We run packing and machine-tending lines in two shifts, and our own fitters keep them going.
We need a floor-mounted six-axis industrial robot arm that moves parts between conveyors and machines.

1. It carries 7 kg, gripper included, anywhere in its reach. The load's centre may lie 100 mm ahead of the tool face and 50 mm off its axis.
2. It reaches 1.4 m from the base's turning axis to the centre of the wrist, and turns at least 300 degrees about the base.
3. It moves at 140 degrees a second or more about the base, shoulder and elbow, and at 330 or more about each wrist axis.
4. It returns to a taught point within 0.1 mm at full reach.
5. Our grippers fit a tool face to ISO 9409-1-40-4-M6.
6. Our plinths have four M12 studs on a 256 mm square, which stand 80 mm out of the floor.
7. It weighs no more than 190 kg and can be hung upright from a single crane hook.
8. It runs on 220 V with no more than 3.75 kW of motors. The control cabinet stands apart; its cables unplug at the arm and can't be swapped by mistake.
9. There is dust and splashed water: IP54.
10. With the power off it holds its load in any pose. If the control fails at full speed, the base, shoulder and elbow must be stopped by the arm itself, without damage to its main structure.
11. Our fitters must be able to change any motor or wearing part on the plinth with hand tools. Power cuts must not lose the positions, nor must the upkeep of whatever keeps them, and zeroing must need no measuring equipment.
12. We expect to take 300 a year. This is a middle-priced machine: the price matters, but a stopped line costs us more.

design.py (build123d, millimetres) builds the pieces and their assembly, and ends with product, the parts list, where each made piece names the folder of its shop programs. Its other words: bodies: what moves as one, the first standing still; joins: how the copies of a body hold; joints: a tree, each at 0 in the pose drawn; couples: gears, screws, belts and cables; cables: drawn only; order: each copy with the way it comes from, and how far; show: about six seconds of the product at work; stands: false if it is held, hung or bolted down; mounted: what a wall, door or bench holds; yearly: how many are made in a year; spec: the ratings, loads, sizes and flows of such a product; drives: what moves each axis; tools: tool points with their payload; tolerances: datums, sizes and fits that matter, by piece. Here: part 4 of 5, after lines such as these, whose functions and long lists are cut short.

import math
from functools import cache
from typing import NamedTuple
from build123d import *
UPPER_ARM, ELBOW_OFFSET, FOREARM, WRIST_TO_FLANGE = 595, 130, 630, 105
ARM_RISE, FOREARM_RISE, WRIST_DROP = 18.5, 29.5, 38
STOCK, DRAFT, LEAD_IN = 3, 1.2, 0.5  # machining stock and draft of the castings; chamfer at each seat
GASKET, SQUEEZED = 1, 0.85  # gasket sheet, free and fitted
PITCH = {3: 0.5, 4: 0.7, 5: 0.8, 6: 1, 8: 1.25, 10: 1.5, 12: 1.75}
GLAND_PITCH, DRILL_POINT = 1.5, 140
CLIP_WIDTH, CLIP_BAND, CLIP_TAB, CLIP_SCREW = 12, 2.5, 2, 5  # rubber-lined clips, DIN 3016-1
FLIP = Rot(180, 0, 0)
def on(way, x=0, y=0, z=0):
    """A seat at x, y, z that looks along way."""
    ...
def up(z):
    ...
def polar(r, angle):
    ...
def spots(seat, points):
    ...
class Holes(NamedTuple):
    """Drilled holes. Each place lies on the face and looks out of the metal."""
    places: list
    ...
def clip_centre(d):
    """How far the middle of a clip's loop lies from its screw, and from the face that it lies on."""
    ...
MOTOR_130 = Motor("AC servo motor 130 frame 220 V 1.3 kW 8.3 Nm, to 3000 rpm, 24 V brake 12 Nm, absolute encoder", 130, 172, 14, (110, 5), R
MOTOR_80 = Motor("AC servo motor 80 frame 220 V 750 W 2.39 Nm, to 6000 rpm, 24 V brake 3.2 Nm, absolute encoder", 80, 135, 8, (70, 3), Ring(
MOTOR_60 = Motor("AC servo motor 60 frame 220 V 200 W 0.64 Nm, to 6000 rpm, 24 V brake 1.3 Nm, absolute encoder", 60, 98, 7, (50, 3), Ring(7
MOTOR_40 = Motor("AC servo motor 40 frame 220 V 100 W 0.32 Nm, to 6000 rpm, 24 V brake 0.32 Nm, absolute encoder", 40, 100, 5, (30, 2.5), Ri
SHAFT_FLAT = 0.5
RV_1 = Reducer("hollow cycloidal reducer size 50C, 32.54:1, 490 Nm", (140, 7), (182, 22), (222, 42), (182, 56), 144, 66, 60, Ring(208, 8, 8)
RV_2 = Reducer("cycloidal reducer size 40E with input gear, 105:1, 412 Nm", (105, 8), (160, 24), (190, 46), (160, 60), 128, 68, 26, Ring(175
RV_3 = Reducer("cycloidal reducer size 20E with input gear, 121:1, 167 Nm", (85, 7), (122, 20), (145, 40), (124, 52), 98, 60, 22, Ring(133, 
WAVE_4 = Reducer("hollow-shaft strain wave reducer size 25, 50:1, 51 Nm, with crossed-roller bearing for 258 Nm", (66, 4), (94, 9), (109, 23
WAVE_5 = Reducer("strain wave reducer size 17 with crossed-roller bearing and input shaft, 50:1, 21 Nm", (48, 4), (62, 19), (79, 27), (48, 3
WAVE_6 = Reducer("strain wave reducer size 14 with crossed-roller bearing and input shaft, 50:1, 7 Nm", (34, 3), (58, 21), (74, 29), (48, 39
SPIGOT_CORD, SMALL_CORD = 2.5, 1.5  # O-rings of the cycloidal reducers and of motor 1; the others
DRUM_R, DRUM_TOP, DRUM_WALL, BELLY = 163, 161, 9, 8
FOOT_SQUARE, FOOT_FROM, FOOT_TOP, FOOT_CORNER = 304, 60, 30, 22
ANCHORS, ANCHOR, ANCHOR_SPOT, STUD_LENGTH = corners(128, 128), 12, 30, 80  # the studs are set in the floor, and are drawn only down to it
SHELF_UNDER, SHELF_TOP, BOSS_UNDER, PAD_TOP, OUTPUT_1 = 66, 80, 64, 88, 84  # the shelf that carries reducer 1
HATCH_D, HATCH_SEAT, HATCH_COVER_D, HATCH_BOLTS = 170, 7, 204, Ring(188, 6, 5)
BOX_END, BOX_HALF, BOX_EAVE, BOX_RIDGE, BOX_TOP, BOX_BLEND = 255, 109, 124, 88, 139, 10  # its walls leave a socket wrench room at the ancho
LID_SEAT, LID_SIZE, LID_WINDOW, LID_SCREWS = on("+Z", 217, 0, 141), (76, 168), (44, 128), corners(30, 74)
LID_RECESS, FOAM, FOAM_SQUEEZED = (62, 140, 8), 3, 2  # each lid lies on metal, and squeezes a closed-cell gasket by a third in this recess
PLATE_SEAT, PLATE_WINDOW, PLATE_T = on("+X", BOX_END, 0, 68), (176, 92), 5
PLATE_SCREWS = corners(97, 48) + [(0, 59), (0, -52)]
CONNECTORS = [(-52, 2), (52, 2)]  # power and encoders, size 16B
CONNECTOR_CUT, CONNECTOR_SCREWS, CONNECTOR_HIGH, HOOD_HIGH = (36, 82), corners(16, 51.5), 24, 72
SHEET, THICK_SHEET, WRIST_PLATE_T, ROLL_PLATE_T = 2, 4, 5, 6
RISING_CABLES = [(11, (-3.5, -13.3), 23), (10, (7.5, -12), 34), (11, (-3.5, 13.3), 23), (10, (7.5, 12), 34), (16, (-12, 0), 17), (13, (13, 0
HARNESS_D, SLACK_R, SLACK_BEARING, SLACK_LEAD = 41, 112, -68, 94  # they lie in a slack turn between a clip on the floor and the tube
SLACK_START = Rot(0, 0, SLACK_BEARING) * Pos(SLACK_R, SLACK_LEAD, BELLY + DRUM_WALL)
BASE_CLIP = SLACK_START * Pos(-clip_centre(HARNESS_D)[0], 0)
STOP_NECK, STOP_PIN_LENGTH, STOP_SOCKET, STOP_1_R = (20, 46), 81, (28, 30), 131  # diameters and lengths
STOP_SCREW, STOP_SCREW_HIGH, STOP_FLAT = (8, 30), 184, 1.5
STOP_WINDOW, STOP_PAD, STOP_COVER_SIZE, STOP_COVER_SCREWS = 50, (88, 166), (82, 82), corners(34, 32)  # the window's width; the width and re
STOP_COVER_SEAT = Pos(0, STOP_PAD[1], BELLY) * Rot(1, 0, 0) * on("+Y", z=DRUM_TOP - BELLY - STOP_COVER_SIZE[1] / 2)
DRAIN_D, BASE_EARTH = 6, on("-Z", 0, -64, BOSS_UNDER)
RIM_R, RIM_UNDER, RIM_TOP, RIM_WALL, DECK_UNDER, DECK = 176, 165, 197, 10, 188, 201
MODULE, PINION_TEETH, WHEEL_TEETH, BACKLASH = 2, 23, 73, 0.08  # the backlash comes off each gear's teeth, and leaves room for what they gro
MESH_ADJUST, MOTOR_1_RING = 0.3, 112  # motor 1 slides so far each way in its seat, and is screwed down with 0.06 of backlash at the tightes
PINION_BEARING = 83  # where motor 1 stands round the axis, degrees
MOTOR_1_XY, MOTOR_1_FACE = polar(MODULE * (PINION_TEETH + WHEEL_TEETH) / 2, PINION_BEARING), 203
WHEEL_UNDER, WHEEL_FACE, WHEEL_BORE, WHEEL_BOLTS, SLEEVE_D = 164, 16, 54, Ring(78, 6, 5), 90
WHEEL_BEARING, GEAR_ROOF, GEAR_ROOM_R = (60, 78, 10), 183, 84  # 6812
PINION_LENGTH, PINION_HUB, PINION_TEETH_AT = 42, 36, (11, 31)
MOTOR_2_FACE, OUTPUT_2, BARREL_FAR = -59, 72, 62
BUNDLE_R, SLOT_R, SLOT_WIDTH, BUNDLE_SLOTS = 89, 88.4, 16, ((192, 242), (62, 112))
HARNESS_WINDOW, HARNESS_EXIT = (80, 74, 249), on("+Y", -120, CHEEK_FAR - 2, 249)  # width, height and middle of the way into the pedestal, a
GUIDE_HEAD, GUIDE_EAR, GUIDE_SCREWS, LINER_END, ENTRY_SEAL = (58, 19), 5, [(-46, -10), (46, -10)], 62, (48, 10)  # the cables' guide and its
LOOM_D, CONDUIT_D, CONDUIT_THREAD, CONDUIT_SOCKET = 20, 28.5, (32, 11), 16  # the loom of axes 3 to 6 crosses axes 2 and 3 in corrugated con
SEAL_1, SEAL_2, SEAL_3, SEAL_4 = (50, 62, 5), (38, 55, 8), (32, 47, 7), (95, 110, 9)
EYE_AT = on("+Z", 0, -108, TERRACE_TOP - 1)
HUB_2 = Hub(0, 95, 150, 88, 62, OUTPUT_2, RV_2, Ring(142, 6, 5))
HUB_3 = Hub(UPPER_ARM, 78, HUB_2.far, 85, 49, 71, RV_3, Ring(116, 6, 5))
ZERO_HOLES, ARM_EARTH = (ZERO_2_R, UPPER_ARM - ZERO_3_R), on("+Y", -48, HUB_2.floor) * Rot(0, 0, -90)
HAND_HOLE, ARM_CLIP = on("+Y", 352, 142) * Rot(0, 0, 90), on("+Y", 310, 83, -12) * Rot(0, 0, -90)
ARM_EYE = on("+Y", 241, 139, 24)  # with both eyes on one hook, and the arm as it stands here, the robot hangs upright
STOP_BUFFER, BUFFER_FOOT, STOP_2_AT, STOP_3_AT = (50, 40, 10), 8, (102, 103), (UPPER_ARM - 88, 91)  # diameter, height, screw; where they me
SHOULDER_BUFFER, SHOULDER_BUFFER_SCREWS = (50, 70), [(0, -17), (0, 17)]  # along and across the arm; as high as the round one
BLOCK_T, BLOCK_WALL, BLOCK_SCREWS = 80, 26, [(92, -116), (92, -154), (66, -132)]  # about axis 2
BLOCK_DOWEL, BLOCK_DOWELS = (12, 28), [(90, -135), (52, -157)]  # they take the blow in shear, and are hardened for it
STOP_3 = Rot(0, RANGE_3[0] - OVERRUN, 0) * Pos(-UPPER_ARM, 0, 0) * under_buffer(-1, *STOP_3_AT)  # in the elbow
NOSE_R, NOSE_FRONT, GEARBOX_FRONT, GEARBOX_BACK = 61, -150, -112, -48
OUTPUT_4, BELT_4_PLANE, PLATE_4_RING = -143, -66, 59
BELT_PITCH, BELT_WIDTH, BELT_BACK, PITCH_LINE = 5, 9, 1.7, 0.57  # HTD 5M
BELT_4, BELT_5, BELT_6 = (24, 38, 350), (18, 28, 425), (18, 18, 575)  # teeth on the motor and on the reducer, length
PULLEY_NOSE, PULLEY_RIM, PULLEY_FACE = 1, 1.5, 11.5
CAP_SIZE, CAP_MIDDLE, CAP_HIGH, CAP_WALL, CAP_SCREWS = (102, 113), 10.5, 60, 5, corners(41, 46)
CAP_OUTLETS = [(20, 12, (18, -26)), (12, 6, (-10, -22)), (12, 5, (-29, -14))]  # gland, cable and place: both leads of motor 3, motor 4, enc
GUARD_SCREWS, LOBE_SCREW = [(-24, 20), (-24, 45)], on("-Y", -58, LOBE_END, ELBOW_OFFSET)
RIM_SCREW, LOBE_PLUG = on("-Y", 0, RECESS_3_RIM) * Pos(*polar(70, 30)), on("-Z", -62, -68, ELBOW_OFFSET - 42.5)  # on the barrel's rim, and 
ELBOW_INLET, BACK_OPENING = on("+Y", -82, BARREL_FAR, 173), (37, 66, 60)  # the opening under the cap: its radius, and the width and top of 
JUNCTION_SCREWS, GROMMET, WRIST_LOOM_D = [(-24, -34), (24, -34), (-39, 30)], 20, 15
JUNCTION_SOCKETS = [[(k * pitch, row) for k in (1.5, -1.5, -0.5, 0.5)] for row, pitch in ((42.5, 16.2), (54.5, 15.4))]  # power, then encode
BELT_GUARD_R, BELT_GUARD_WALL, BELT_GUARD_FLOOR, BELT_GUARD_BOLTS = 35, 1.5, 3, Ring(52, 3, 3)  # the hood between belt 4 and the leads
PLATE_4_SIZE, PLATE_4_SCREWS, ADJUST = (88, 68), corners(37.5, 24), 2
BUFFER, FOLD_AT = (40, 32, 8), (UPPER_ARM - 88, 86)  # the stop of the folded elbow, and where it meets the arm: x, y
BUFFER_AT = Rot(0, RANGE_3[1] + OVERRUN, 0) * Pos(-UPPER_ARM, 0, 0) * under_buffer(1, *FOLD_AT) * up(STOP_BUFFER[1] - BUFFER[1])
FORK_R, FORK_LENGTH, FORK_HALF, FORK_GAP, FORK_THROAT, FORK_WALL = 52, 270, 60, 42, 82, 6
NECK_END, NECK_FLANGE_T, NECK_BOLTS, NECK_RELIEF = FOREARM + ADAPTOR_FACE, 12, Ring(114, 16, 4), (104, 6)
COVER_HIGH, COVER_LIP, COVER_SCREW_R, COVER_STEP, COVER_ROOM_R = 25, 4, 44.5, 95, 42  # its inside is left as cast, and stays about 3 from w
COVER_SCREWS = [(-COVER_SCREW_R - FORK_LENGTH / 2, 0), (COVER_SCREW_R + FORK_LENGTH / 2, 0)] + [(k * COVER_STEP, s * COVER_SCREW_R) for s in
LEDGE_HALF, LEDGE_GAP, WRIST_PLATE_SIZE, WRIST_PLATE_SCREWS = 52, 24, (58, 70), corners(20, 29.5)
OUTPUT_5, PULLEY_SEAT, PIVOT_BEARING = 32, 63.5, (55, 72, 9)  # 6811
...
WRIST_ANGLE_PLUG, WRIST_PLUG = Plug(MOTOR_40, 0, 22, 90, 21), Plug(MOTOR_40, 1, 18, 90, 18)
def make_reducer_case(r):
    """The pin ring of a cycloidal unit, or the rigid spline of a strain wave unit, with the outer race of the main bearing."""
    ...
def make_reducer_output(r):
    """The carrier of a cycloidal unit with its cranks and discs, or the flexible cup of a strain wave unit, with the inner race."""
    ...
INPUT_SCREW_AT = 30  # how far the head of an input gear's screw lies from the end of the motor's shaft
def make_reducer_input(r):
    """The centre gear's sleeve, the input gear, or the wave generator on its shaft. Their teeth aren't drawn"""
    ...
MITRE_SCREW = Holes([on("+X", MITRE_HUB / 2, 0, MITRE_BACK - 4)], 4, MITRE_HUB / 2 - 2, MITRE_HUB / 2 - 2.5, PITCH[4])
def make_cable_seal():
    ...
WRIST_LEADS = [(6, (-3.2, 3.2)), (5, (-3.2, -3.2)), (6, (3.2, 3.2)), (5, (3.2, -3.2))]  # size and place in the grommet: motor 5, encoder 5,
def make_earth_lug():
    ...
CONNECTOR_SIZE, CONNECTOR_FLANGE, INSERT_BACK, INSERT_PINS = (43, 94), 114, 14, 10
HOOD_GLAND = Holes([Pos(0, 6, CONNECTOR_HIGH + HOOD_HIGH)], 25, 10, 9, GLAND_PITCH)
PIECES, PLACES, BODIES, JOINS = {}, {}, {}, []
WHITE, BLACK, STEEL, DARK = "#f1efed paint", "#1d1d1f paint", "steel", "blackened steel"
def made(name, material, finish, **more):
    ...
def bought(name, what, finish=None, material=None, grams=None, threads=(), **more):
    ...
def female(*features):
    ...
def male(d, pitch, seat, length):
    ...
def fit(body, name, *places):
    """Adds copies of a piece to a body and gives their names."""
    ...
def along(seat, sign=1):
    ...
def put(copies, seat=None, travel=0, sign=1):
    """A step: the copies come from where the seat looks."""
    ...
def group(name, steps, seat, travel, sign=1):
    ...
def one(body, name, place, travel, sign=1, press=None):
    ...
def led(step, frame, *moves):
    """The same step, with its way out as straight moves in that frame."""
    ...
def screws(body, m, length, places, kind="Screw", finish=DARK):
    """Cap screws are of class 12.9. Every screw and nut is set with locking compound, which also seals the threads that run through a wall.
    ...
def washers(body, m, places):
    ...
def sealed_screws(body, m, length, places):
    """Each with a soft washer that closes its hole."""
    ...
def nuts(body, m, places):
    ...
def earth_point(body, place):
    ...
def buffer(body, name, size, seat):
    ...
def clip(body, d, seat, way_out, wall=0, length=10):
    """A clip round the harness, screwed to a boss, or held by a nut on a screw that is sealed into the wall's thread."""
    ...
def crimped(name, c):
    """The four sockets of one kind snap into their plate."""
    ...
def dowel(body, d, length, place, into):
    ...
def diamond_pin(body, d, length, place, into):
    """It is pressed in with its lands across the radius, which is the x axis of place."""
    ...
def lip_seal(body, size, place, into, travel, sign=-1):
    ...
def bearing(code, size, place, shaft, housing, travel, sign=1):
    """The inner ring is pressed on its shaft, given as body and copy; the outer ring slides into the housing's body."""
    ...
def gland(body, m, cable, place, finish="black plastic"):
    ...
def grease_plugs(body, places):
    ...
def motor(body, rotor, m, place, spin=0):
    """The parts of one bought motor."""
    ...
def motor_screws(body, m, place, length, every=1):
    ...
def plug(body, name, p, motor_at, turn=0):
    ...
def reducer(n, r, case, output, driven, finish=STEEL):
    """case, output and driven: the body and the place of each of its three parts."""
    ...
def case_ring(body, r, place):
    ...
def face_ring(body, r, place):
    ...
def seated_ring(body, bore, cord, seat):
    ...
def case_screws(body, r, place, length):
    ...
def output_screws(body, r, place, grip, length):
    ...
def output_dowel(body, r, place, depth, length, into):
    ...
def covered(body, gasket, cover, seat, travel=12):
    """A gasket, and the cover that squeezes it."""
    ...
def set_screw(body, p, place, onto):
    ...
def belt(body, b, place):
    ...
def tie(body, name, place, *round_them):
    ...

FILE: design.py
for name in ("Plate gasket", "Bottom gasket", "Shoulder hub gasket", "Elbow hub gasket", "Cap gasket", "Cover gasket"):
    made(name, "rubber NBR", "black rubber" if name == "Plate gasket" else "#e4e2df rubber")
made("Lid gasket", "foam", "black rubber")
made("Forearm flange", "aluminium 6061-T6", WHITE)
made("Connector plate", "mild steel S235", BLACK)
made("Lead guard", "structural steel S355", BLACK)
made("Zero tab", "mild steel S235", DARK)
made("Stop pin", "structural steel S355", DARK)
made("Stop block", "structural steel S355", DARK)
made("Cable guide", "PA12", "black plastic")
made("Belt guard", "PA12", "black plastic")
made("Shim", "brass C260", "brass")
made("Battery board", "FR4", "green plastic")
bought("Anchor stud", f"ROD M{ANCHOR}x{STUD_LENGTH}", DARK)
bought("Clinch stud", "STUD M4x12")
bought("Bar stud", "STUD M4x16")
bought("Earth bar", "earth bar 6.5x9 with 10 screw terminals for 0.5 to 6 mm2", "brass", "brass C360")
bought("Buffer", "polyurethane buffer 40x32 on a steel foot", "#c2b27a plastic", "TPU", 45)
bought("Stop buffer", "polyurethane buffer 50x40, 95 Shore A, on a steel foot", "black plastic", "TPU", 120)
bought("Shoulder buffer", "polyurethane block buffer 70x50x40, 95 Shore A, 300 J, on a steel foot", "black plastic", "TPU", 240)
bought("Eye bolt", "eye bolt DIN 580 M10, yellow zinc", "brass", "steel C45", threads=[male(10, PITCH[10], Location(), -17)])
bought("End washer", "shaft end washer 6.6x28x3", DARK, "steel C45")
bought("Mitre gear", "hardened mitre gear, module 1.5, 20 teeth, bore 8", DARK, "steel C45", threads=female(MITRE_SCREW))
bought("Cell", "lithium cell ER14505 3.6 V, primary, with fused leads and plug", "#1f6fc0 plastic", grams=19)
bought("Cable seal", "split cable entry seal with strain relief, for 6 cables, IP54", "black rubber", "rubber EPDM")
bought("Grommet", "split grommet with strain relief, for 4 leads", "black rubber", "rubber EPDM")
for name, what in (("Conduit gland", "with cable gland"), ("Conduit swivel", "swivelling")):
    bought(name, f"conduit fitting size 23, M32x1.5, IP66, {what}", "black plastic", "PA6", threads=[male(CONDUIT_THREAD[0], GLAND_PITCH, Location(), -CONDUIT_THREAD[1])])
bought("Lock nut", "lock nut M32x1.5", "black plastic", "PA6", threads=female(Holes([FLIP], CONDUIT_THREAD[0], 0, CONDUIT_THREAD[1] - THICK_SHEET, GLAND_PITCH)))
for name, c in (("Power", POWER_CRIMP), ("Encoder", ENCODER_CRIMP)):
    for part in ("socket", "lead plug"):
        bought(f"{name} {part}", c.name, "#e6e2dc plastic" if c is POWER_CRIMP else "black plastic", "PA6 V0")
bought("Standoff", f"STANDOFF M3x{STANDOFF + SHEET}")
bought("Earth lug", "ring terminal M4, 2.5 mm2", "tin", "copper")
bought("Connector gasket", "flange gasket for a heavy connector size 16B", "black rubber", "rubber NBR")
for name, kind in (("Connector", "male"), ("Encoder", "female, with coding pins")):
    what = f"heavy connector size 16B, 40 poles and earth, 500 V 16 A, {kind}, with hood and side lever"
    bought(f"{name} housing", what, "#8a8786 paint", "aluminium A380", 220)
    bought(f"{name} hood", what, "#8a8786 paint", "aluminium A380", 260, female(HOOD_GLAND))
    bought(f"{name} lever", what, "stainless steel", "stainless steel 304", 40)

# ---- the base and axis 1
MESH = Rot(0, 0, PINION_BEARING)
MOTOR_1, PINION_TURN = SEAT_M1 * FLIP, PINION_BEARING + 180 + 180 / PINION_TEETH
PINION_AT = Pos(*MOTOR_1_XY, MOTOR_1_FACE - MOTOR_130.shaft[2] - PINION_LENGTH) * Rot(0, 0, PINION_TURN)
ORDER = [
    put(fit("base", "Base", Location())),
    one("base", "Base tube", up(BOSS_UNDER - 3), 160, -1, "Base-1"),
    output_dowel("base", RV_1, AT_1, 10, 20, "Base-1"),
    *grease_plugs("base", GREASE_OUTLET),
    seated_ring("base", centre_ring(RV_1), SPIGOT_CORD, AT_1),
    *group("turret", [
        put(reducer(1, RV_1, ("turret", AT_1), ("base", AT_1), ("centre gear", AT_1 * MESH))),
        case_ring("turret", RV_1, AT_1),
        face_ring("base", RV_1, AT_1),
        one("centre gear", "Centre gear", up(WHEEL_UNDER) * MESH, 20),
        screws("centre gear", 5, 16, WHEEL_BOLTS.at(up(WHEEL_UNDER + WHEEL_FACE - 5.5) * MESH)),
        bearing(6812, WHEEL_BEARING, up(GEAR_ROOF), ("centre gear", "Centre gear-1"), "turret", 20),
        one("turret", "Turret", Location(), 120),
        case_screws("turret", RV_1, AT_1, 35),
        one("turret", "Stop pin", STOP_PIN_AT, STOP_SOCKET[1] + 1, -1),
        screws("turret", *STOP_SCREW, [STOP_PIN_AT * STOP_PIN_CUTS["flat"].seat * up(STOP_SCREW[1])], "Set screw"),
    ], Location(), 140),
    output_screws("base", RV_1, AT_1, OUTPUT_1 - BOSS_UNDER, 35),
    one("base", "Stop cover", STOP_COVER_SEAT, 12),
    screws("base", 5, 10, spots(STOP_COVER_SEAT * up(SHEET), STOP_COVER_SCREWS), "Button screw"),
    *earth_point("base", BASE_EARTH),
    lip_seal("turret", SEAL_1, up(DECK) * FLIP, "Turret-1", 20),
    one("turret", "Cable guide", up(DECK), 150),
    screws("turret", 5, 12, spots(up(DECK + GUIDE_EAR), GUIDE_SCREWS)),
    one("turret", "Cable seal", up(DECK + GUIDE_HEAD[1] - ENTRY_SEAL[1]), 15, press="Cable guide-1"),
    *clip("base", HARNESS_D, BASE_CLIP, (Location(), (0, 0, 1), (70, 30, 0), (0, 0, 20), (100, 0, 0)), DRUM_WALL, 20),
    seated_ring("turret", MOTOR_1_RING, SPIGOT_CORD, SEAT_M1),
    *group("motor 1", [
        put(motor("turret", "rotor 1", MOTOR_130, MOTOR_1, -PINION_TURN)),
        one("rotor 1", "Pinion", PINION_AT, 50, -1),
        one("rotor 1", "End washer", PINION_AT * FLIP, 10),
        screws("rotor 1", 6, 16, [PINION_AT * FLIP * up(3)]),
    ], SEAT_M1, 90),
    motor_screws("turret", MOTOR_130, MOTOR_1, 25),
    *grease_plugs("turret", GREASE_1 + GREASE_2),
    one("turret", "Eye bolt", EYE_AT * Rot(0, 0, 38), 25),
]


def input_screw(body, m, place):
    """It draws the input gear onto the motor's shaft. The gear goes in and comes out on its motor; here it comes with its reducer and is screwed on through the output"""
    return sealed_screws(body, 6, 40, [place * up(m.shaft[1] + INPUT_SCREW_AT - 3)])


# ---- axis 2 and the upper arm
MOTOR_2, OUT_2, OUT_3 = SEAT_M2 * FLIP, ARM * on("-Y", 0, OUTPUT_2), ARM * on("-Y", UPPER_ARM, HUB_3.output)
ORDER += [
    lip_seal("turret", SEAL_2, MOTOR_2 * up(6), "Turret-1", 45),
    *group("reducer 2", [put(reducer(2, RV_2, ("turret", AT_2), ("upper arm", OUT_2), ("rotor 2", AT_2))), case_ring("turret", RV_2, AT_2)], AT_2, 130, -1),
    case_screws("turret", RV_2, AT_2, 35),
    put(motor("turret", "rotor 2", MOTOR_130, MOTOR_2), SEAT_M2, 90),
    motor_screws("turret", MOTOR_130, MOTOR_2, 30),
    *input_screw("rotor 2", MOTOR_130, MOTOR_2),
    face_ring("upper arm", RV_2, OUT_2),
    *group("upper arm", [
        put(fit("upper arm", "Upper arm", ARM)),
        output_dowel("upper arm", RV_2, OUT_2, 8, 16, "Upper arm-1"),
        output_dowel("upper arm", RV_3, OUT_3, 8, 16, "Upper arm-1"),
        seated_ring("upper arm", centre_ring(RV_2), SPIGOT_CORD, OUT_2),
        seated_ring("upper arm", centre_ring(RV_3), SPIGOT_CORD, OUT_3),
        *earth_point("upper arm", ARM * ARM_EARTH),
        *grease_plugs("upper arm", [ARM * on("+Y", h.x, h.floor + STOCK) for h in (HUB_2, HUB_3)]),
        *clip("upper arm", LOOM_D, ARM * ARM_CLIP, (ARM, (0, 80, 0))),
        one("upper arm", "Eye bolt", ARM * ARM_EYE * Rot(0, 0, 90 + ARM_RISE), 25),
    ], OUT_2, 30, -1),
    output_screws("upper arm", RV_2, OUT_2, HUB_2.floor - HUB_2.output, 35),
    *[dowel("turret", *BLOCK_DOWEL, p * up(-BLOCK_DOWEL[1] / 2), "Turret-1") for p in TURRET_CUTS["stop block dowels"].places],
    *group("stop block", [
        put(fit("turret", "Stop block", BLOCK_SEAT)),
        *[step for seat in BLOCK_FACES for step in (one("turret", "Shoulder buffer", seat, 10), screws("turret", 8, 20, spots(seat * up(BUFFER_FOOT), SHOULDER_BUFFER_SCREWS)))],
    ], BLOCK_SEAT, 110, -1),
    screws("turret", 12, 100, [p * FLIP for p in spots(BLOCK_SEAT, BLOCK_SCREWS)]),
]

# ---- the elbow, with axes 3 and 4
IN_3, MOTOR_3 = ELBOW * AT_3, ELBOW * SEAT_M3 * FLIP * Rot(0, 0, 90)
IN_4, PLATE_4, FLANGE_4 = ELBOW * AT_4, ELBOW * SEAT_M4, ELBOW * ADAPTOR_AT
MOTOR_4 = PLATE_4 * up(ROLL_PLATE_T) * FLIP * Rot(0, 0, 90)
PULLEY_4_AT = IN_4 * up(ROLL_INPUT_END - 2 + PULLEY_4.length) * FLIP
PULLEY_M4_AT = MOTOR_4 * up(GEARBOX_BACK + ROLL_PLATE_T - BELT_4_PLANE + BELT_WIDTH / 2 + 0.5 + PULLEY_RIM + PULLEY_NOSE) * FLIP
JUNCTION, CAP = ELBOW * CAP_SEAT, ELBOW * CAP_SEAT * up(SQUEEZED)
GUARD = CAP * CAP_SIDE
ORDER += [
    *group("elbow", [
        put(fit("elbow", "Elbow housing", ELBOW)),
        lip_seal("elbow", SEAL_3, MOTOR_3 * up(4), "Elbow housing-1", 40),
        *group("reducer 3", [put(reducer(3, RV_3, ("elbow", IN_3), ("upper arm", OUT_3), ("rotor 3", IN_3 * Rot(0, 0, -90)))), case_ring("elbow", RV_3, IN_3)], IN_3, 110, -1),
        case_screws("elbow", RV_3, IN_3, 30),
        put(motor("elbow", "rotor 3", MOTOR_80, MOTOR_3), MOTOR_3, 70, -1),
        motor_screws("elbow", MOTOR_80, MOTOR_3, 20),
        *input_screw("rotor 3", MOTOR_80, MOTOR_3),
        face_ring("upper arm", RV_3, OUT_3),
        *grease_plugs("elbow", [ELBOW * p for p in GREASE_3]),
        screws("elbow", 4, 8, [ELBOW * RIM_SCREW], finish=WHITE),
        *buffer("elbow", "Buffer", BUFFER, ELBOW * BUFFER_AT),
        *buffer("elbow", "Stop buffer", STOP_BUFFER, ELBOW * STOP_3),
        *group("reducer 4", [put(reducer(4, WAVE_4, ("elbow", IN_4), ("forearm", IN_4), ("input 4", IN_4))), case_ring("elbow", WAVE_4, IN_4)], IN_4, 90, -1),
        case_screws("elbow", WAVE_4, IN_4, 25),
        lip_seal("elbow", SEAL_4, ELBOW * roll("+X", NOSE_FRONT), "Elbow housing-1", 15),
        one("elbow", "Belt guard", IN_4 * up(WAVE_4.length), 55),
        screws("elbow", 3, 8, BELT_GUARD_BOLTS.at(IN_4 * up(WAVE_4.length + BELT_GUARD_FLOOR))),
        screws("elbow", 4, 10, [ELBOW * LOBE_SCREW], "Button screw"),
        screws("elbow", 6, 6, [ELBOW * LOBE_PLUG * up(-0.6)], "Set screw"),
        seated_ring("elbow", PLATE_4_RING, SMALL_CORD, PLATE_4),
        *group("motor 4", [
            put(motor("elbow", "rotor 4", MOTOR_60, MOTOR_4)),
            one("elbow", "Roll motor plate", PLATE_4, 40, -1),
            motor_screws("elbow", MOTOR_60, MOTOR_4, 12),
            one("rotor 4", "Roll motor pulley", PULLEY_M4_AT, 25, -1),
            set_screw("rotor 4", PULLEY_M4, PULLEY_M4_AT, keyway_top(MOTOR_60.shaft[0], MOTOR_60.key) - 0.2),
        ], PLATE_4, 40),
        # The belt goes in with the motor, behind its pulley's flange, and into the guard's open side. The other pulley is pushed into it in plain view, and both spans are felt through the same opening
        belt("elbow", BELT_4, ELBOW * roll("-X", BELT_4_PLANE) * Rot(0, 0, 180)),
        one("input 4", "Roll pulley", PULLEY_4_AT, 45, -1),
        screws("input 4", 3, 20, ROLL_PULLEY_BOLTS.at(PULLEY_4_AT * FLIP)),
        washers("elbow", 5, spots(PLATE_4 * up(ROLL_PLATE_T), PLATE_4_SCREWS)),
        screws("elbow", 5, 16, spots(PLATE_4 * up(ROLL_PLATE_T + 1), PLATE_4_SCREWS)),
        *group("forearm flange", [
            put(fit("forearm", "Forearm flange", FLANGE_4)),
            one("forearm", "Forearm tube", FLANGE_4 * up(ADAPTOR_WEB + 3) * FLIP, 120, -1, "Forearm flange-1"),
            output_dowel("forearm", WAVE_4, IN_4, 8, 14, "Forearm flange-1"),
            diamond_pin("forearm", NECK_DOWEL[0], 12, FLANGE_4 * Pos(NECK_DOWEL[1], 0, ADAPTOR_HIGH - 6), "Forearm flange-1"),
        ], FLANGE_4, 115),
        output_screws("forearm", WAVE_4, IN_4, ADAPTOR_WEB - 2, 20),
    ], IN_3, 60),
    output_screws("upper arm", RV_3, OUT_3, HUB_3.floor - HUB_3.output, 30),
]

# ---- the forearm and the wrist, with axes 5 and 6
IN_5, OUT_5, IN_6, HUB, TOOL = FORE * AT_5, WRIST * AT_5, WRIST * AT_6, WRIST * HUB_SEAT * up(-HUB_SPIGOT), WRIST * TOOL_AT
SIDE = WRIST * on("-Y") * Rot(0, 0, 180)
MITRE_5, MITRE_6 = SIDE, WRIST * on("-X") * Rot(0, 0, 180 + 180 / MITRE_TEETH)
MOTOR_5, MOTOR_6 = FORE * SEAT_M5, FORE * SEAT_M6 * Rot(0, 0, 180)
BELT_MIDDLE = PULLEY_SEAT + PULLEY_NOSE + PULLEY_RIM + 0.5 + BELT_WIDTH / 2
ON_FLAT = SHAFT_BEARING[0] / 2 - SHAFT_FLAT


def mitre(body, place):
    return [one(body, "Shim", place * up(MITRE_BACK), 25, -1), one(body, "Mitre gear", place, 25, -1),
            screws(body, 4, 8, [place * MITRE_SCREW.places[0] * up(ON_FLAT + 8 - MITRE_HUB / 2)], "Set screw")]


def wrist_motor(n, place, plugged):
    rotor, wheel = f"rotor {n}", place * up(BELT_MIDDLE - LEDGE_HALF + BELT_WIDTH / 2 + 0.5 + PULLEY_RIM + PULLEY_NOSE) * FLIP
    heads = spots(place * up(WRIST_PLATE_T), WRIST_PLATE_SCREWS)
    plugs = [plug("forearm", name, p, place, 180) for name, p in (("Wrist angle plug", WRIST_ANGLE_PLUG), ("Wrist plug", WRIST_PLUG))]
    return [*group(f"motor {n}", [
        put(motor("forearm", rotor, MOTOR_40, place)),
        one("forearm", "Wrist motor plate", place, 30),
        motor_screws("forearm", MOTOR_40, place, 10, 2),
        one(rotor, "Wrist pulley", wheel, 20, -1),
        set_screw(rotor, PULLEY_SMALL, wheel, ON_FLAT),
        *plugs * plugged,
    ], place, 120), washers("forearm", 4, heads), screws("forearm", 4, 16, [p * up(0.8) for p in heads], finish=WHITE),
        *[led(step, FORE, (-9.5, 0, 0), (0, 0, -19), (8, 0, 0), (0, 80, 0)) for step in plugs if not plugged]]


ORDER += [
    *group("forearm", [
        put(fit("forearm", "Forearm", FORE)),
        *clip("forearm", WRIST_LOOM_D, FORE * FORK_CLIP, (FORE, (0, 0, -24), (0, 90, 0)), FORK_WALL, 16),
        screws("forearm", 4, 8, [FORE * CHEEK_SCREW], finish=WHITE),

        *group("wrist", [
            put(fit("wrist", "Wrist body", WRIST)),
            output_dowel("wrist", WAVE_5, OUT_5, 5, 10, "Wrist body-1"),
            seated_ring("wrist", OUTPUT_5_RING, SMALL_CORD, OUT_5),
            *grease_plugs("wrist", [WRIST * p for p in GREASE_5]),
        ], FORE * on("-X"), 110),
        put(reducer(5, WAVE_5, ("forearm", IN_5), ("wrist", OUT_5), ("input 5", IN_5)), IN_5, 40),
        screws("forearm", 4, 16, WAVE_5.case_bolts.at(IN_5 * up(WAVE_5.flange[1]))),
        output_screws("wrist", WAVE_5, OUT_5, OUTPUT_5 - WRIST_WEB, 16),  # with 7.5 kN each they grip 60 Nm greasy
        *group("reducer 6", [
            put(reducer(6, WAVE_6, ("wrist", IN_6), ("flange", IN_6), ("input 6", MITRE_6 * FLIP * up(OUTPUT_6)), WHITE)),
            case_ring("wrist", WAVE_6, IN_6),
            *mitre("input 6", MITRE_6),
        ], IN_6, 65, -1),
        screws("wrist", 4, 16, WAVE_6.case_bolts.at(WRIST * TAB_SEAT)[1:-1], finish=WHITE),
        one("wrist", "Zero tab", WRIST * TAB_SEAT, 30),
        screws("wrist", 4, 20, spots(WRIST * TAB_SEAT * up(SHEET), TAB_SCREWS), finish=WHITE),
        *group("tool flange", [
            put(fit("flange", "Tool flange", TOOL)),
            output_dowel("flange", WAVE_6, IN_6, 3.5, 8, "Tool flange-1"),
        ], TOOL, 15),
        output_screws("flange", WAVE_6, IN_6, TOOL_FLOOR - 2, 12),
        seated_ring("wrist", WRIST_BORE, SMALL_CORD, WRIST * HUB_SEAT),
        *group("hub", [
            put(fit("wrist", "Wrist hub", HUB)),
            bearing(6811, PIVOT_BEARING, HUB * up(HUB_JOURNAL - PIVOT_BEARING[2]), ("wrist", "Wrist hub-1"), "forearm", 30, -1),
            *group("mitre shaft", [
                put(fit("mitre shaft", "Mitre shaft", SIDE * up(SHAFT_START))),
                bearing(698, SHAFT_BEARING, HUB * up(SHAFT_BEARING_AT), ("mitre shaft", "Mitre shaft-1"), "wrist", 50),
            ], HUB, 55, -1),
            one("mitre shaft", "Bearing spacer", HUB * up(HUB_STEPS[0]), 45),
            bearing(698, SHAFT_BEARING, HUB * up(HUB_STEPS[1]), ("mitre shaft", "Mitre shaft-1"), "wrist", 25),
            lip_seal("wrist", SEAL_6, HUB * up(SEAL_6[2]) * FLIP, "Wrist hub-1", 28, 1),
            *mitre("mitre shaft", MITRE_5),
        ], HUB, 60),
        screws("wrist", 4, 30, HUB_BOLTS.at(HUB * up(HUB_LENGTH - HUB_SUNK))),
        one("mitre shaft", "Wrist pulley", SIDE * up(PULLEY_SEAT), 20),
        set_screw("mitre shaft", PULLEY_SMALL, SIDE * up(PULLEY_SEAT), ON_FLAT),
        one("input 5", "Pitch pulley", IN_5 * up(PULLEY_SEAT - OUTPUT_5), 20),
        set_screw("input 5", PULLEY_5, IN_5 * up(PULLEY_SEAT - OUTPUT_5), ON_FLAT),
        *wrist_motor(5, MOTOR_5, True),
        *wrist_motor(6, MOTOR_6, False),
        belt("forearm", BELT_5, FORE * on("+Y", 0, BELT_MIDDLE)),
        belt("forearm", BELT_6, FORE * on("-Y", 0, -BELT_MIDDLE)),
    ], FLANGE_4, 30),
    *[screws("forearm", 4, 20, NECK_BOLTS.at(FLANGE_4 * up(ADAPTOR_HIGH + NECK_FLANGE_T))[k:k + 4], finish=WHITE) for k in range(0, NECK_BOLTS.count, 4)],
]

# ---- plugs, covers and glands
ORDER += [
    plug("turret", "Power plug", POWER_PLUG, MOTOR_1),
    plug("turret", "Slant plug", SLANT_PLUG, MOTOR_1, 58),
    plug("turret", "Power plug", POWER_PLUG, MOTOR_2),
    plug("turret", "Encoder plug", ENCODER_PLUG, MOTOR_2),
    plug("elbow", "Elbow plug", ELBOW_PLUG, MOTOR_3, 180),
    plug("elbow", "Elbow encoder plug", ELBOW_ENCODER_PLUG, MOTOR_3, 180),
    plug("elbow", "Roll plug", ROLL_PLUG, MOTOR_4),
    plug("elbow", "Roll encoder plug", ROLL_ENCODER_PLUG, MOTOR_4),
    one("turret", "Conduit gland", HARNESS_EXIT, 15),
    one("elbow", "Conduit gland", ELBOW * ELBOW_INLET, 15),
    *group("socket plate", [
        put(fit("elbow", "Socket plate", JUNCTION)),
        *crimped("Power socket", POWER_CRIMP),
        *crimped("Encoder socket", ENCODER_CRIMP),
        one("elbow", "Grommet", JUNCTION, 8, press="Socket plate-1"),
    ], JUNCTION, 20),
    screws("elbow", 4, 10, spots(JUNCTION * up(SHEET), JUNCTION_SCREWS)),
    *[one("elbow", name, JUNCTION * seat, 10) for name, c in (("Power lead plug", POWER_CRIMP), ("Encoder lead plug", ENCODER_CRIMP)) for seat in crimp_seats(c)],
    one("elbow", "Cap gasket", CAP * Pos(0, CAP_MIDDLE, -(SQUEEZED + GASKET) / 2), 12),
    *group("cap", [
        put(fit("elbow", "Elbow cap", CAP)),
        *[gland("elbow", m, cable, CAP * Pos(*at, CAP_HIGH)) for m, cable, at in CAP_OUTLETS],
    ], CAP, 40),
    *sealed_screws("elbow", 5, 70, spots(CAP * Pos(0, CAP_MIDDLE, CAP_HIGH), CAP_SCREWS)),
    one("elbow", "Lead guard", GUARD, 10),
    screws("elbow", 4, 10, spots(GUARD * up(THICK_SHEET), GUARD_SCREWS)),
    tie("elbow", "Loop tie", GUARD * Pos(*GUARD_TIE) * Rot(0, 0, 90) * Rot(-90, 0, 0)),
]
for name, h in (("Shoulder", HUB_2), ("Elbow", HUB_3)):
    seat = ARM * on("+Y", h.x, h.far)
    ORDER += [
        one("upper arm", f"{name} hub gasket", seat * up((SQUEEZED - GASKET) / 2), 12),
        *group(f"{name.lower()} cover", [
            put(fit("upper arm", f"{name} hub cover", seat * up(SQUEEZED))),
            one("upper arm", "Conduit swivel", seat * up(SQUEEZED + THICK_SHEET), 15),
            one("upper arm", "Lock nut", seat * up(SQUEEZED) * FLIP, 10),
        ], seat, 15),
        screws("upper arm", 5, 12, h.cover_bolts.at(seat * up(SQUEEZED + THICK_SHEET)), "Button screw"),
    ]
for seat in COVER_SEATS:
    ORDER += [*covered("forearm", "Cover gasket", "Wrist cover", FORE * seat, 30), screws("forearm", 4, 12, spots(FORE * seat * up(SQUEEZED + COVER_LIP - 0.5), COVER_SCREWS))]

# ---- the connector plate, with the cells behind it
PLATE = PLATE_SEAT * up(SQUEEZED)
TRAY = Pos(BOX_END + SQUEEZED, 0, TRAY_HIGH)
BOARD = TRAY * Pos(*BOARD_AT, SHEET + STANDOFF)
CELLS = [TRAY * on("+X", CELLS_AT[0] - CELL_LENGTH / 2, CELLS_AT[1] + s * CELL_D / 2, SHEET + CELL_D / 2) for s in (-1, 1)]
EARTH = PLATE * Pos(*EARTH_AT) * FLIP * Rot(0, 0, 180)
BAR = PLATE * Pos(*BAR_AT) * FLIP
HATCH = on("-Z", z=HATCH_SEAT)
SOCKETS, PLATE_STUDS = dict(zip(("Connector", "Encoder"), spots(PLATE * up(PLATE_T), CONNECTORS))), spots(PLATE * up(PLATE_T), TRAY_SCREWS + [EARTH_AT])
ORDER += [
    one("base", "Plate gasket", PLATE_SEAT * up((SQUEEZED - GASKET) / 2), 12),
    *group("connector plate", [
        put(fit("base", "Connector plate", PLATE)),
        *[one("base", "Clinch stud", p * FLIP, 15, -1, "Connector plate-1") for p in PLATE_STUDS],
        *[one("base", "Bar stud", p * FLIP, 19, -1, "Connector plate-1") for p in spots(PLATE * up(PLATE_T), BAR_STUDS)],
        one("base", "Earth bar", BAR, 14),
        nuts("base", 4, spots(BAR * up(BAR_SIZE[2]), BAR_FIXING)),
        one("base", "Earth lug", EARTH, 10),
        nuts("base", 4, [EARTH * up(0.8)]),
        *group("tray", [
            put(fit("base", "Battery tray", TRAY)),
            *[one("base", "Standoff", TRAY * Pos(*p), 15, -1, "Battery tray-1") for p in STANDOFFS],
            one("base", "Battery board", BOARD, 10),
            screws("base", 3, 8, spots(BOARD * up(BOARD_T), BOARD_SCREWS)),
            *[put(fit("base", "Cell", p), TRAY, 20) for p in CELLS],
            tie("base", "Cell tie", TRAY * on("+X", *CELLS_AT, SHEET), "Cell-1", "Cell-2"),
        ], PLATE, 20, -1),
        nuts("base", 4, [p * FLIP * up(SHEET) for p in spots(PLATE, TRAY_SCREWS)]),
        *[step for name, seat in SOCKETS.items() for step in (one("base", "Connector gasket", seat * up((SQUEEZED - GASKET) / 2), 10), one("base", f"{name} housing", seat, 25),
                                                              screws("base", 4, 10, spots(seat * up(5), CONNECTOR_SCREWS)))],
    ], PLATE, 85),
    screws("base", 5, 14, spots(PLATE * up(PLATE_T), PLATE_SCREWS)),
    *[step for (name, seat), turn in zip(SOCKETS.items(), (180, 0))
      for step in (one("base", f"{name} hood", seat, 20), put(fit("base", f"{name} lever", seat * Rot(0, 0, turn)), seat * Rot(0, 0, turn) * on("+X"), 40),
                   gland("base", 25, 18, seat * HOOD_GLAND.places[0], "#e6e2dc plastic"))],
    *[step for body, seat in (("base", LID_SEAT), ("upper arm", ARM * HAND_HOLE))
      for step in (one(body, "Lid gasket", seat * up(-(FOAM + FOAM_SQUEEZED) / 2), 12), one(body, "Box lid", seat, 12), screws(body, 4, 10, spots(seat * up(THICK_SHEET), LID_SCREWS), "Button screw"))],
    *covered("base", "Bottom gasket", "Bottom cover", HATCH),
    screws("base", 5, 10, HATCH_BOLTS.at(HATCH * up(SQUEEZED + SHEET)), "Button screw"),
    # The finished robot is lowered over its studs; here they are put in last
    *[step for at in ANCHORS for step in (one("base", "Anchor stud", Pos(*at, STUD_LENGTH), 35), washers("base", ANCHOR, [Pos(*at, FOOT_TOP)]), nuts("base", ANCHOR, [Pos(*at, FOOT_TOP + 2.5)]))],
]


# ================================================================ cables
def spot(frame, *xyz):
    return (frame * Pos(*xyz)).position if xyz else frame.position


def way(bend, *points):
    """Points along a polyline of (body, place), with each corner rounded."""
    unit = lambda a, b: (b[1] - a[1]).normalized()
    through = [(*points[0], unit(*points[:2]))]
    for a, b, c in zip(points, points[1:], points[2:]):
        come, go = unit(a, b), unit(b, c)
        reach = bend * math.tan(math.radians(come.get_angle(go)) / 2)
        if reach < 0.5:
            through.append((*b, go))
            continue
        middle = b[1] + (go - come).normalized() * (math.hypot(bend, reach) - bend)
        through += [(b[0], b[1] - come * reach, come), (b[0], middle, (come + go).normalized()), (b[0], b[1] + go * reach, go)]
    return through + [(*points[-1], unit(*points[-2:]))]


def within(body, frame, *points):
    return [(body, spot(frame, *p)) for p in points]


def from_plug(body, name, k, p, straight):
    """The last corner before a plug, and its outlet."""
    end = PLACES[name][k] * p.end
    return [(body, spot(end * up(straight))), (body, spot(end))]


def cable(d, through, finish="black rubber"):
    kept = [p for p, q in zip(through, through[1:] + [None]) if q is None or (p[1] - q[1]).length > 1.5]
    return {"d": d, "finish": finish, "through": [[body, [round(v, 2) for v in at], [round(v, 4) for v in to]] for body, at, to in kept]}


def lead(d, *points, finish="black rubber", bend=None):
    return cable(d, way(bend or 3.1 * d, *points), finish)


def swoop(before, points, after):
    """A free loop through points, between two stretches whose ends have their directions."""
    line = [before[-1], *points, after[0]]
    return before + [(*b, ((b[1] - a[1]).normalized() + (c[1] - b[1]).normalized()).normalized()) for a, b, c in zip(line, points, line[2:])] + after


def into(body, name, k, p):
    end = PLACES[name][k] * p.end
    return [(body, end.position, Vector(along(end, -1)))]


HERE, INSERT_X = Location(), BOX_END + SQUEEZED + PLATE_T - INSERT_BACK


def strand(through, place, across):
    """One lead of a loom: it keeps its place in the section, whose x lies along across at the first point."""
    out, across = [], Vector(across)
    for body, at, to in through:
        across = (across - to * across.dot(to)).normalized()
        out.append((body, at + across * place[0] + to.cross(across) * place[1], to))
    return out


def slack_turn(k):
    """From the clip in the base, round the drum and in to the middle, then up through reducer 1 to the seal on the turret."""
    d, (x, y), level = RISING_CABLES[k]
    z, turn = SLACK_START.position.Z + clip_centre(HARNESS_D)[1] + x, SLACK_R / 2
    arc = lambda centre, r, angle, high, slope=0: ("base", Vector(*polar(r - y, angle), high) + Vector(centre), Vector(*polar(1, angle - 90), -slope).normalized())
    ahead, inner = Vector(polar(1, SLACK_BEARING - 90)), (turn - 7, turn)
    through = [("base", spot(SLACK_START, -y, v, z - SLACK_START.position.Z), ahead) for v in (CLIP_WIDTH / 2, -CLIP_WIDTH / 2)]
    through += [arc((0, 0), SLACK_R, angle, z) for angle in (SLACK_BEARING, *range(-90, -271, -30))]
    through += [arc(inner, turn, angle, z) for angle in (90, 45, 0)] + [arc(inner, turn, -45, z - (z - level) / 4, (z - level) / 60)]
    return through + way(3.02 * d, *within("base", HERE, (x + 3.02 * d + 2, y, level), (x, y, level), (x, y, OUTPUT_1)))[1:] + [("turret", Vector(x, y, DECK + GUIDE_HEAD[1] - ENTRY_SEAL[1]), Vector(0, 0, 1))]


def from_insert(k, y, z):
    """From a connector's insert to the turret."""
    return [("base", Vector(INSERT_X, y, z), Vector(-1, 0, 0))] + slack_turn(k)


def from_seal(k, bend, *points):
    x, y = RISING_CABLES[k][1]
    return way(bend, *within("turret", HERE, (x, y, DECK + GUIDE_HEAD[1] - ENTRY_SEAL[1]), (x, y, points[0])), *points[1:])[1:]


def round_the_rim(angle, y, outward):
    ahead = polar(1, angle - 90)
    return "turret", spot(shoulder("-Y", y), *polar(BUNDLE_R, angle)), Vector(ahead[0], -outward, ahead[1]).normalized()


def hoop(body, gland_at, swivel_at):
    """The conduit, from a link's gland over half a circle to the swivel on the joint's axis."""
    a, b = spot(gland_at * up(fitting_high(True) - CONDUIT_SOCKET)), spot(swivel_at * up(fitting_high(False) - CONDUIT_SOCKET))
    span, out = Vector(b.X - a.X, 0, b.Z - a.Z), Vector(0, 1, 0)
    middle = Vector((a.X + b.X) / 2, b.Y + 2 * CONDUIT_SOCKET, (a.Z + b.Z) / 2)
    arc = [(body, middle - span / 2 * c + out * span.length / 2 * s, span.normalized() * s + out * c) for c, s in (polar(1, angle) for angle in range(0, 181, 30))]
    return [(body, a, out), *arc, ("upper arm", b, -out)]


def backward(through):
    return [(body, at, -to) for body, at, to in through[::-1]]


# The leads of axes 3 to 6: size, place in their own loom, place in the common loom, socket
MAIN_LEADS = [(7, (-4.3, 0), (-6, -0.8), 0), (6, (0, 4.8), (-2.1, 6.2), 1), (6, (0, -4.8), (-2.3, -6.1), 2), (6, (4.7, 0.9), (0.5, 0), 3),
              (5, (-2.5, 2.5), (3.4, 6.2), 0), (5, (2.5, 2.5), (6.7, 2.4), 1), (5, (2.5, -2.5), (6.6, -2.6), 2), (5, (-2.5, -2.5), (3.2, -6.3), 3)]
EXIT, SWIVELS = HARNESS_EXIT.position, [ARM * on("+Y", h.x, h.far + SQUEEZED + THICK_SHEET) for h in (HUB_2, HUB_3)]
HOOPS = [hoop("turret", HARNESS_EXIT, SWIVELS[0]), backward(hoop("elbow", ELBOW * ELBOW_INLET, SWIVELS[1]))]
IN_GLAND = [("turret", EXIT - Vector(0, CONDUIT_THREAD[1], 0), Vector(0, 1, 0))]
_, LOOM_Y, LOOM_Z = spot(ARM_CLIP, clip_centre(LOOM_D)[0], 0, clip_centre(LOOM_D)[1])
POWER_LOOM = from_insert(4, -52, 62) + from_seal(4, 44, 285, *within("turret", HERE, (EXIT.X, 0, EXIT.Z), (EXIT.X, EXIT.Y - CONDUIT_THREAD[1] + 1, EXIT.Z)))[:-2]
ENCODER_LOOM = (from_insert(5, 52, 74) + from_seal(5, 39, 280, *within("turret", HERE, (-50, -12, 277), (-150, -36, 262), (-186, -32, 330)))[:-1]
                + [round_the_rim(*p) for p in ((246, -38, 0.25), (217, -53, 0.4), (188, -66, 0), (164, -66, 0), (140, -66, 0), (116, -66, 0), (87, -53, -0.4), (58, -38, -0.2), (20, -30, -0.1), (-16, -26, 0))]
                + way(39, *within("turret", HERE, (-113, -22, 390), (EXIT.X, -14, EXIT.Z + 12), (EXIT.X, 40, EXIT.Z + 6)))[:-2])
UP_THE_ARM = way(40, *within("upper arm", ARM, (0, HUB_2.far - CONDUIT_THREAD[1], 0), (0, LOOM_Y + 16, 0), (ZERO_HOLES[0], LOOM_Y + 6, 0), (ARM_CLIP.position.X - 30, LOOM_Y, LOOM_Z),
                             (ARM_CLIP.position.X + 30, LOOM_Y, LOOM_Z), (ZERO_HOLES[1], LOOM_Y + 2, 0), (UPPER_ARM, LOOM_Y + 12, 0), (UPPER_ARM, HUB_3.far, 0)))
COMMON_LOOM = IN_GLAND + HOOPS[0] + UP_THE_ARM[1:] + HOOPS[1] + [("elbow", spot(ELBOW * ELBOW_INLET * up(-CONDUIT_THREAD[1])), Vector(0, -1, 0))]


def to_the_gland(loom, place):
    return strand((loom + IN_GLAND)[::-1], place, (0, 0, 1))[:0:-1]


def at_junction(u, v, z, to):
    return "elbow", spot(JUNCTION, u, v, z), spot(JUNCTION, *to) - spot(JUNCTION)


def main_lead(d, own, common, k):
    """From a connector to its socket at the elbow."""
    (u, v), through = JUNCTION_SOCKETS[d == 5][k], strand(COMMON_LOOM, common, (0, 0, 1))
    corner = [at_junction(u + 24, v, CRIMP_BACK - 24, (-1, 0, 0))] * (u < 20)
    return cable(d, to_the_gland(ENCODER_LOOM if d == 5 else POWER_LOOM, own) + through + corner + [at_junction(u, v, CRIMP_BACK, (0, 0, 1))], "#2e2e30 rubber")


def at_bar(k):
    """The last corner before a terminal of the earth bar, counted from the top, and the terminal."""
    return within("base", BAR, (*BAR_TERMINALS[k], 22), (*BAR_TERMINALS[k], BAR_SIZE[2]))


def from_bar(k, through):
    return [(*at_bar(k)[1], Vector(along(BAR))), *through]


def earth_core(k, power):
    """A motor's earth, from its own terminal. From the clip on it lies in the sheath of the power lead."""
    return cable(3.5 if power["d"] > 10 else 2.4, from_bar(k, [(body, Vector(at), to) for body, at, to in power["through"][1:]]), "yellow rubber")


def arm_earth():
    through = from_bar(2, to_the_gland(POWER_LOOM, (4.7, -3.8))[1:]) + strand(IN_GLAND + HOOPS[0], (-6.4, 4.4), (0, 0, 1))
    lug = way(12, *within("upper arm", ARM, (-10, 128, 8), (-30, 110, 38)), *within("upper arm", ARM * ARM_EARTH, (30, 0, 2.2), (16, 0, 2.2)))
    return cable(3.5, through + [("upper arm", through[-1][1] - Vector(0, 38, 0), Vector(0, -1, 0))] + lug[1:], "yellow rubber")


def coiled(x, r, angle, outward, round_it, ahead):
    """A point of the coil in the neck, and its direction from those three parts."""
    to = Vector(0, *polar(outward, angle)) + Vector(-ahead, *polar(round_it, angle + 90))
    return "forearm", spot(FORE, x, *polar(r, angle)), (spot(FORE, *to) - spot(FORE)).normalized()


def wrist_lead(k, name, copy, p):
    """From its plug at the elbow through the grommet and the tube of axis 4, round the coil in the neck and through the clip to its motor."""
    d, (u, v) = WRIST_LEADS[k]
    (column, row), start = JUNCTION_SOCKETS[k % 2][2 + k // 2], math.degrees(math.atan2(v, u))
    over, turn = Vector(u - column, v - row), 360 * (COIL_TURNS - 1) + (315 - start) % 360
    through = [at_junction(column, row, CRIMP_END, (0, 0, 1)), at_junction((column + u) / 2, (row + v) / 2, CRIMP_END + over.length / 2, over.normalized()),
               at_junction(u, v, CRIMP_END, (0, 0, -1)), at_junction(u, v, -3, (0, 0, -1)),
               coiled(COIL_END + 46, math.hypot(u, v), start, 0, 0, 1), coiled(COIL_END + 19, 15, start + 16, 0.65, 0.45, 0.6)]
    through += [coiled(COIL_END - COIL_PITCH * a / 360, COIL_R, start + 90 + a, 0, math.tau * COIL_R, COIL_PITCH) for a in range(0, round(turn) + 1, 45)]
    x, z = FORK_CLIP.position.X, FORK_CLIP.position.Z - clip_centre(WRIST_LOOM_D)[1] + v
    return cable(d, through + way(3.02 * d, *within("forearm", FORE, (x + CLIP_WIDTH / 2, u, z), (x - 16, u, z)), *from_plug("forearm", name, copy, p, z - p.outlet)))


def outlet_lead(k, row, outlet, dip, beside=0, bow=0):
    """From its plug at the elbow, in an S, to a gland in the cap."""
    (m, _, at), start, roof = CAP_OUTLETS[outlet], Vector(JUNCTION_SOCKETS[row][k]), CAP_HIGH - 3
    end = Vector(at[0] + beside, at[1])
    middle = (start + end) / 2 + Vector(bow, 0, (CRIMP_END + roof) / 2)
    return [at_junction(start.X, start.Y, CRIMP_END, (0, 0, 1)), at_junction(*middle, ((end - start).normalized() - Vector(0, 0, dip)).normalized()),
            at_junction(end.X, end.Y, roof, (0, 0, 1)), at_junction(end.X, end.Y, CAP_HIGH + SQUEEZED + gland_high(m), (0, 0, 1))]


def earth_wire(lug, k, *rest):
    return lead(3.5, *within("base", lug, (16, 0, 2.2), (27, 0, 2.2)), *within("base", HERE, *rest), *at_bar(k), finish="yellow rubber")


def board_lead(plug, start, *rest):
    return lead(2, ("base", start), *within("base", HERE, *rest), *within("base", BOARD, (*plug, PAIR_HIGH), (*plug, BOARD_T)), finish="red rubber")


def backup_pair(plug, encoder):
    """An encoder's two battery cores leave its sheath behind the insert, and go to an outlet of their own on the board."""
    start = Vector(encoder["through"][0][1])
    return board_lead(plug, start, tuple(start - Vector(PAIR_CLEAR, 0, 0)), tuple(spot(BOARD, plug[0], plug[1] + PAIR_LOOP, PAIR_HIGH)))


POWER_LEADS = [
    cable(11, swoop(from_insert(0, -60, 46) + from_seal(0, 34, 271, ("turret", Vector(46, -39, 248)))[:-1],
                    within("turret", HERE, (77, -47, 223), (120, -46, 231), (135, -38, 270), (125, -14, 304)), into("turret", "Power plug", 0, POWER_PLUG))),
    cable(11, from_insert(2, -44, 46) + from_seal(2, 34, 322, *from_plug("turret", "Power plug", 1, POWER_PLUG, 88))),
    *[main_lead(*each) for each in MAIN_LEADS[:4]],
]
ENCODER_LEADS = [
    cable(10, swoop(from_insert(1, 44, 56) + from_seal(1, 31, 267, ("turret", Vector(59, -19, 246)))[:-1],
                    within("turret", HERE, (105, -67, 222), (150, -53, 209), (180, -17, 227), (189, 20, 256)), into("turret", "Slant plug", 0, SLANT_PLUG))),
    cable(10, from_insert(3, 58, 56) + from_seal(3, 31, 302, ("turret", Vector(-27, -64, 302)), *from_plug("turret", "Encoder plug", 0, ENCODER_PLUG, 65))),
    *[main_lead(*each) for each in MAIN_LEADS[4:]],
]
# The cabinet, which is left out, holds the fuses, the six drives and the two-channel stop circuit that takes their torque off and drops the brakes.
# Rails: motors, 220 V three-phase from their drives (peak 28 A for 1 and 2, 17 A for 3, 5 A for 4, 4 A for 5 and 6), on 2.5, 0.75 and 0.5 mm2,
#        each phase of motors 1 to 3 on two contacts; brakes, 24 V 3 A from the cabinet, one switched pair in each motor's power lead;
#        earth, from the power connector's earth contact to a bar in the box, one conductor to a terminal (IEC 60204-1): a core to each motor,
#        which bonds the link that carries it, and a wire each to the connector plate, the base and the upper arm;
#        encoders, 5 V 1 A from the drives; turn counters, 3.6 V 0.3 mA from the two cells through the diodes and the fuse of the battery board.
#        An encoder's lead has three pairs: supply and data go to the encoder connector, the battery pair to its own outlet on that board.
# Each motor with its brake has a lead of its own from the power connector (39 poles), each encoder a screened one from the encoder connector (24 poles and 6 screens):
# 11 and 10 mm for axes 1 and 2, 7 and 5 mm for axis 3, 6 and 5 mm for the others. Those of axes 3 to 6 run as a 16 mm power loom and a 13 mm encoder loom,
# and from the turret as one loom of 20 mm, to eight sockets under the elbow's cap; from there short leads go to motors 3 and 4, and through axis 4 to motors 5 and 6.
# They are threaded with their crimped contacts bare, and these then click into the housings. The battery board's small plugs aren't drawn
# All are torsion cable for +-360 degrees a metre, clamped untwisted at the middle of each range. Free length and twist:
# axis 1, base's clip to turret's seal, 0.85 m, 200 a metre; axes 2 and 3, conduit gland to the arm's clip, 0.8 m each, 150; axis 4, grommet to the fork's clip, 0.85 m, 230.
CABLES = [
    *POWER_LEADS,
    *ENCODER_LEADS,
    arm_earth(),
    *[cable(CONDUIT_D, through, "black plastic") for through in HOOPS],
    cable(7, outlet_lead(0, 0, 0, 0.52, -2.5)),
    cable(5, outlet_lead(0, 1, 0, 0.45, 3.5, 6)),
    # Both leads of motor 3 lie in one sleeve, as far as its plugs
    cable(LOOP_D, swoop([at_junction(*CAP_OUTLETS[0][2], CAP_HIGH + SQUEEZED + gland_high(CAP_OUTLETS[0][0]), (0, 0, 1))], within("elbow", ELBOW, (68, 32, 98)),
                        swoop([("elbow", spot(GUARD, *GUARD_TIE, -LOOP_D / 2), Vector(along(GUARD * Rot(0, 0, -15) * on("-X"))))],
                              within("elbow", ELBOW, (103, 20, 26), (123, -20, -24), (128, -50, -62), (116, -77, -96), (92, -98, -116), (62, -114, -117), (36, -121, -99)), into("elbow", "Elbow plug", 0, ELBOW_PLUG)))),
    cable(5, swoop([("elbow", spot(ELBOW, 62, -114, -117), (spot(ELBOW, 36, -126, -104) - spot(ELBOW, 62, -114, -117)).normalized())], within("elbow", ELBOW, (34, -138, -98)), into("elbow", "Elbow encoder plug", 0, ELBOW_ENCODER_PLUG))),
    cable(6, swoop(outlet_lead(1, 0, 1, 0.45), within("elbow", ELBOW, (62, -19, 102), (78, -44, 80), (66, -70, 57), (36, -86, 52), (-2, -96, 56)), into("elbow", "Roll plug", 0, ROLL_PLUG))),
    cable(5, swoop(outlet_lead(1, 1, 2, 0.4, bow=-2), within("elbow", ELBOW, (56, -39, 110), (69, -62, 84), (57, -82, 63)), into("elbow", "Roll encoder plug", 0, ROLL_ENCODER_PLUG))),
    *[wrist_lead(k, name, k // 2, p) for k, (name, p) in enumerate((("Wrist angle plug", WRIST_ANGLE_PLUG), ("Wrist plug", WRIST_PLUG)) * 2)],
    *[board_lead(CELL_PLUGS[k], spot(CELLS[k]), tuple(spot(CELLS[k] * up(-9))), tuple(spot(CELLS[k] * up(-9)) + Vector(0, 6, 24 + 2 * k))) for k in (0, 1)],
    *[backup_pair(*each) for each in zip(BACKUP_PLUGS, ENCODER_LEADS)],
    lead(3.5, *within("base", HERE, (INSERT_X, -52, 106), (INSERT_X - 13, -52, 106)), *at_bar(0), finish="yellow rubber"),
    earth_wire(BASE_EARTH, 1, (60, -56, 58), (104, -30, 60), (164, -26, 60), (186, -34, 72)),
    *[earth_core(terminal, power) for terminal, power in zip((8, 7, 3, 4, 5, 6), POWER_LEADS)],
    earth_wire(EARTH, 9, (INSERT_X - 14, -30, 32), (INSERT_X - 20, -52, 32)),
    *[cable(18, swoop(way(0, *within("base", seat * HOOD_GLAND.places[0], (0, 0, 0), (0, 0, gland_high(25)))), within("base", HERE, *droop[:2]), way(0, *within("base", HERE, *droop[2:]))))
      for seat, droop in zip(SOCKETS.values(), (((497, -66, 68), (585, -145, 48), (652, -290, 18), (690, -440, 10)), ((522, 14, 66), (634, -100, 42), (700, -258, 14), (716, -360, 10))))],
]


if __name__ == "__main__":
    assembly = Compound(children=[
        PLACES["Base"][0] * make_base(),  # Base-1
        PLACES["Base tube"][0] * make_base_tube(),  # Base tube-1
        PLACES["Diamond pin 8x20"][0] * make_diamond_pin(8, 20, 10),  # Diamond pin 8x20-1
        *[place * make_set_screw(8, 8) for place in PLACES["Set screw M8x8"]],  # Set screw M8x8
        PLACES["O-ring 70x2.5"][0] * make_o_ring(70, 2.5),  # O-ring 70x2.5-1

        PLACES["Reducer 1 case"][0] * make_reducer_case(RV_1),  # Reducer 1 case-1
        PLACES["Reducer 1 output"][0] * make_reducer_output(RV_1),  # Reducer 1 output-1
        PLACES["Reducer 1 input"][0] * make_reducer_input(RV_1),  # Reducer 1 input-1
        PLACES["O-ring 178x2.5"][0] * make_o_ring(178, 2.5),  # O-ring 178x2.5-1
        PLACES["O-ring 130x2.5"][0] * make_o_ring(130, 2.5),  # O-ring 130x2.5-1
        PLACES["Centre gear"][0] * make_centre_gear(),  # Centre gear-1
        *[place * make_cap_screw(5, 16) for place in PLACES["Screw M5x16"]],  # Screw M5x16
        PLACES["Bearing 6812 inner"][0] * make_inner_ring(WHEEL_BEARING),  # Bearing 6812 inner-1
        PLACES["Bearing 6812 outer"][0] * make_outer_ring(WHEEL_BEARING),  # Bearing 6812 outer-1
        PLACES["Turret"][0] * make_turret(),  # Turret-1
        *[place * make_cap_screw(8, 35) for place in PLACES["Screw M8x35"]],  # Screw M8x35
        PLACES["Stop pin"][0] * make_stop_pin(),  # Stop pin-1
        PLACES["Set screw M8x30"][0] * make_set_screw(8, 30),  # Set screw M8x30-1
        *[place * make_cap_screw(10, 35) for place in PLACES["Screw M10x35"]],  # Screw M10x35
        PLACES["Stop cover"][0] * make_stop_cover(),  # Stop cover-1
        *[place * make_button_screw(5, 10) for place in PLACES["Button screw M5x10"]],  # Button screw M5x10
        *[place * make_earth_lug() for place in PLACES["Earth lug"]],  # Earth lug
        *[place * make_cap_screw(4, 8) for place in PLACES["Screw M4x8"]],  # Screw M4x8
        PLACES["Lip seal 50x62"][0] * make_lip_seal(SEAL_1),  # Lip seal 50x62-1
        PLACES["Cable guide"][0] * make_cable_guide(),  # Cable guide-1
        *[place * make_cap_screw(5, 12) for place in PLACES["Screw M5x12"]],  # Screw M5x12
        PLACES["Cable seal"][0] * make_cable_seal(),  # Cable seal-1
        PLACES["Harness clip 41"][0] * make_clip(HARNESS_D),  # Harness clip 41-1
        PLACES["Button screw M5x20"][0] * make_button_screw(5, 20),  # Button screw M5x20-1
        *[place * make_nut(5) for place in PLACES["Nut M5"]],  # Nut M5
        PLACES["O-ring 112x2.5"][0] * make_o_ring(112, 2.5),  # O-ring 112x2.5-1
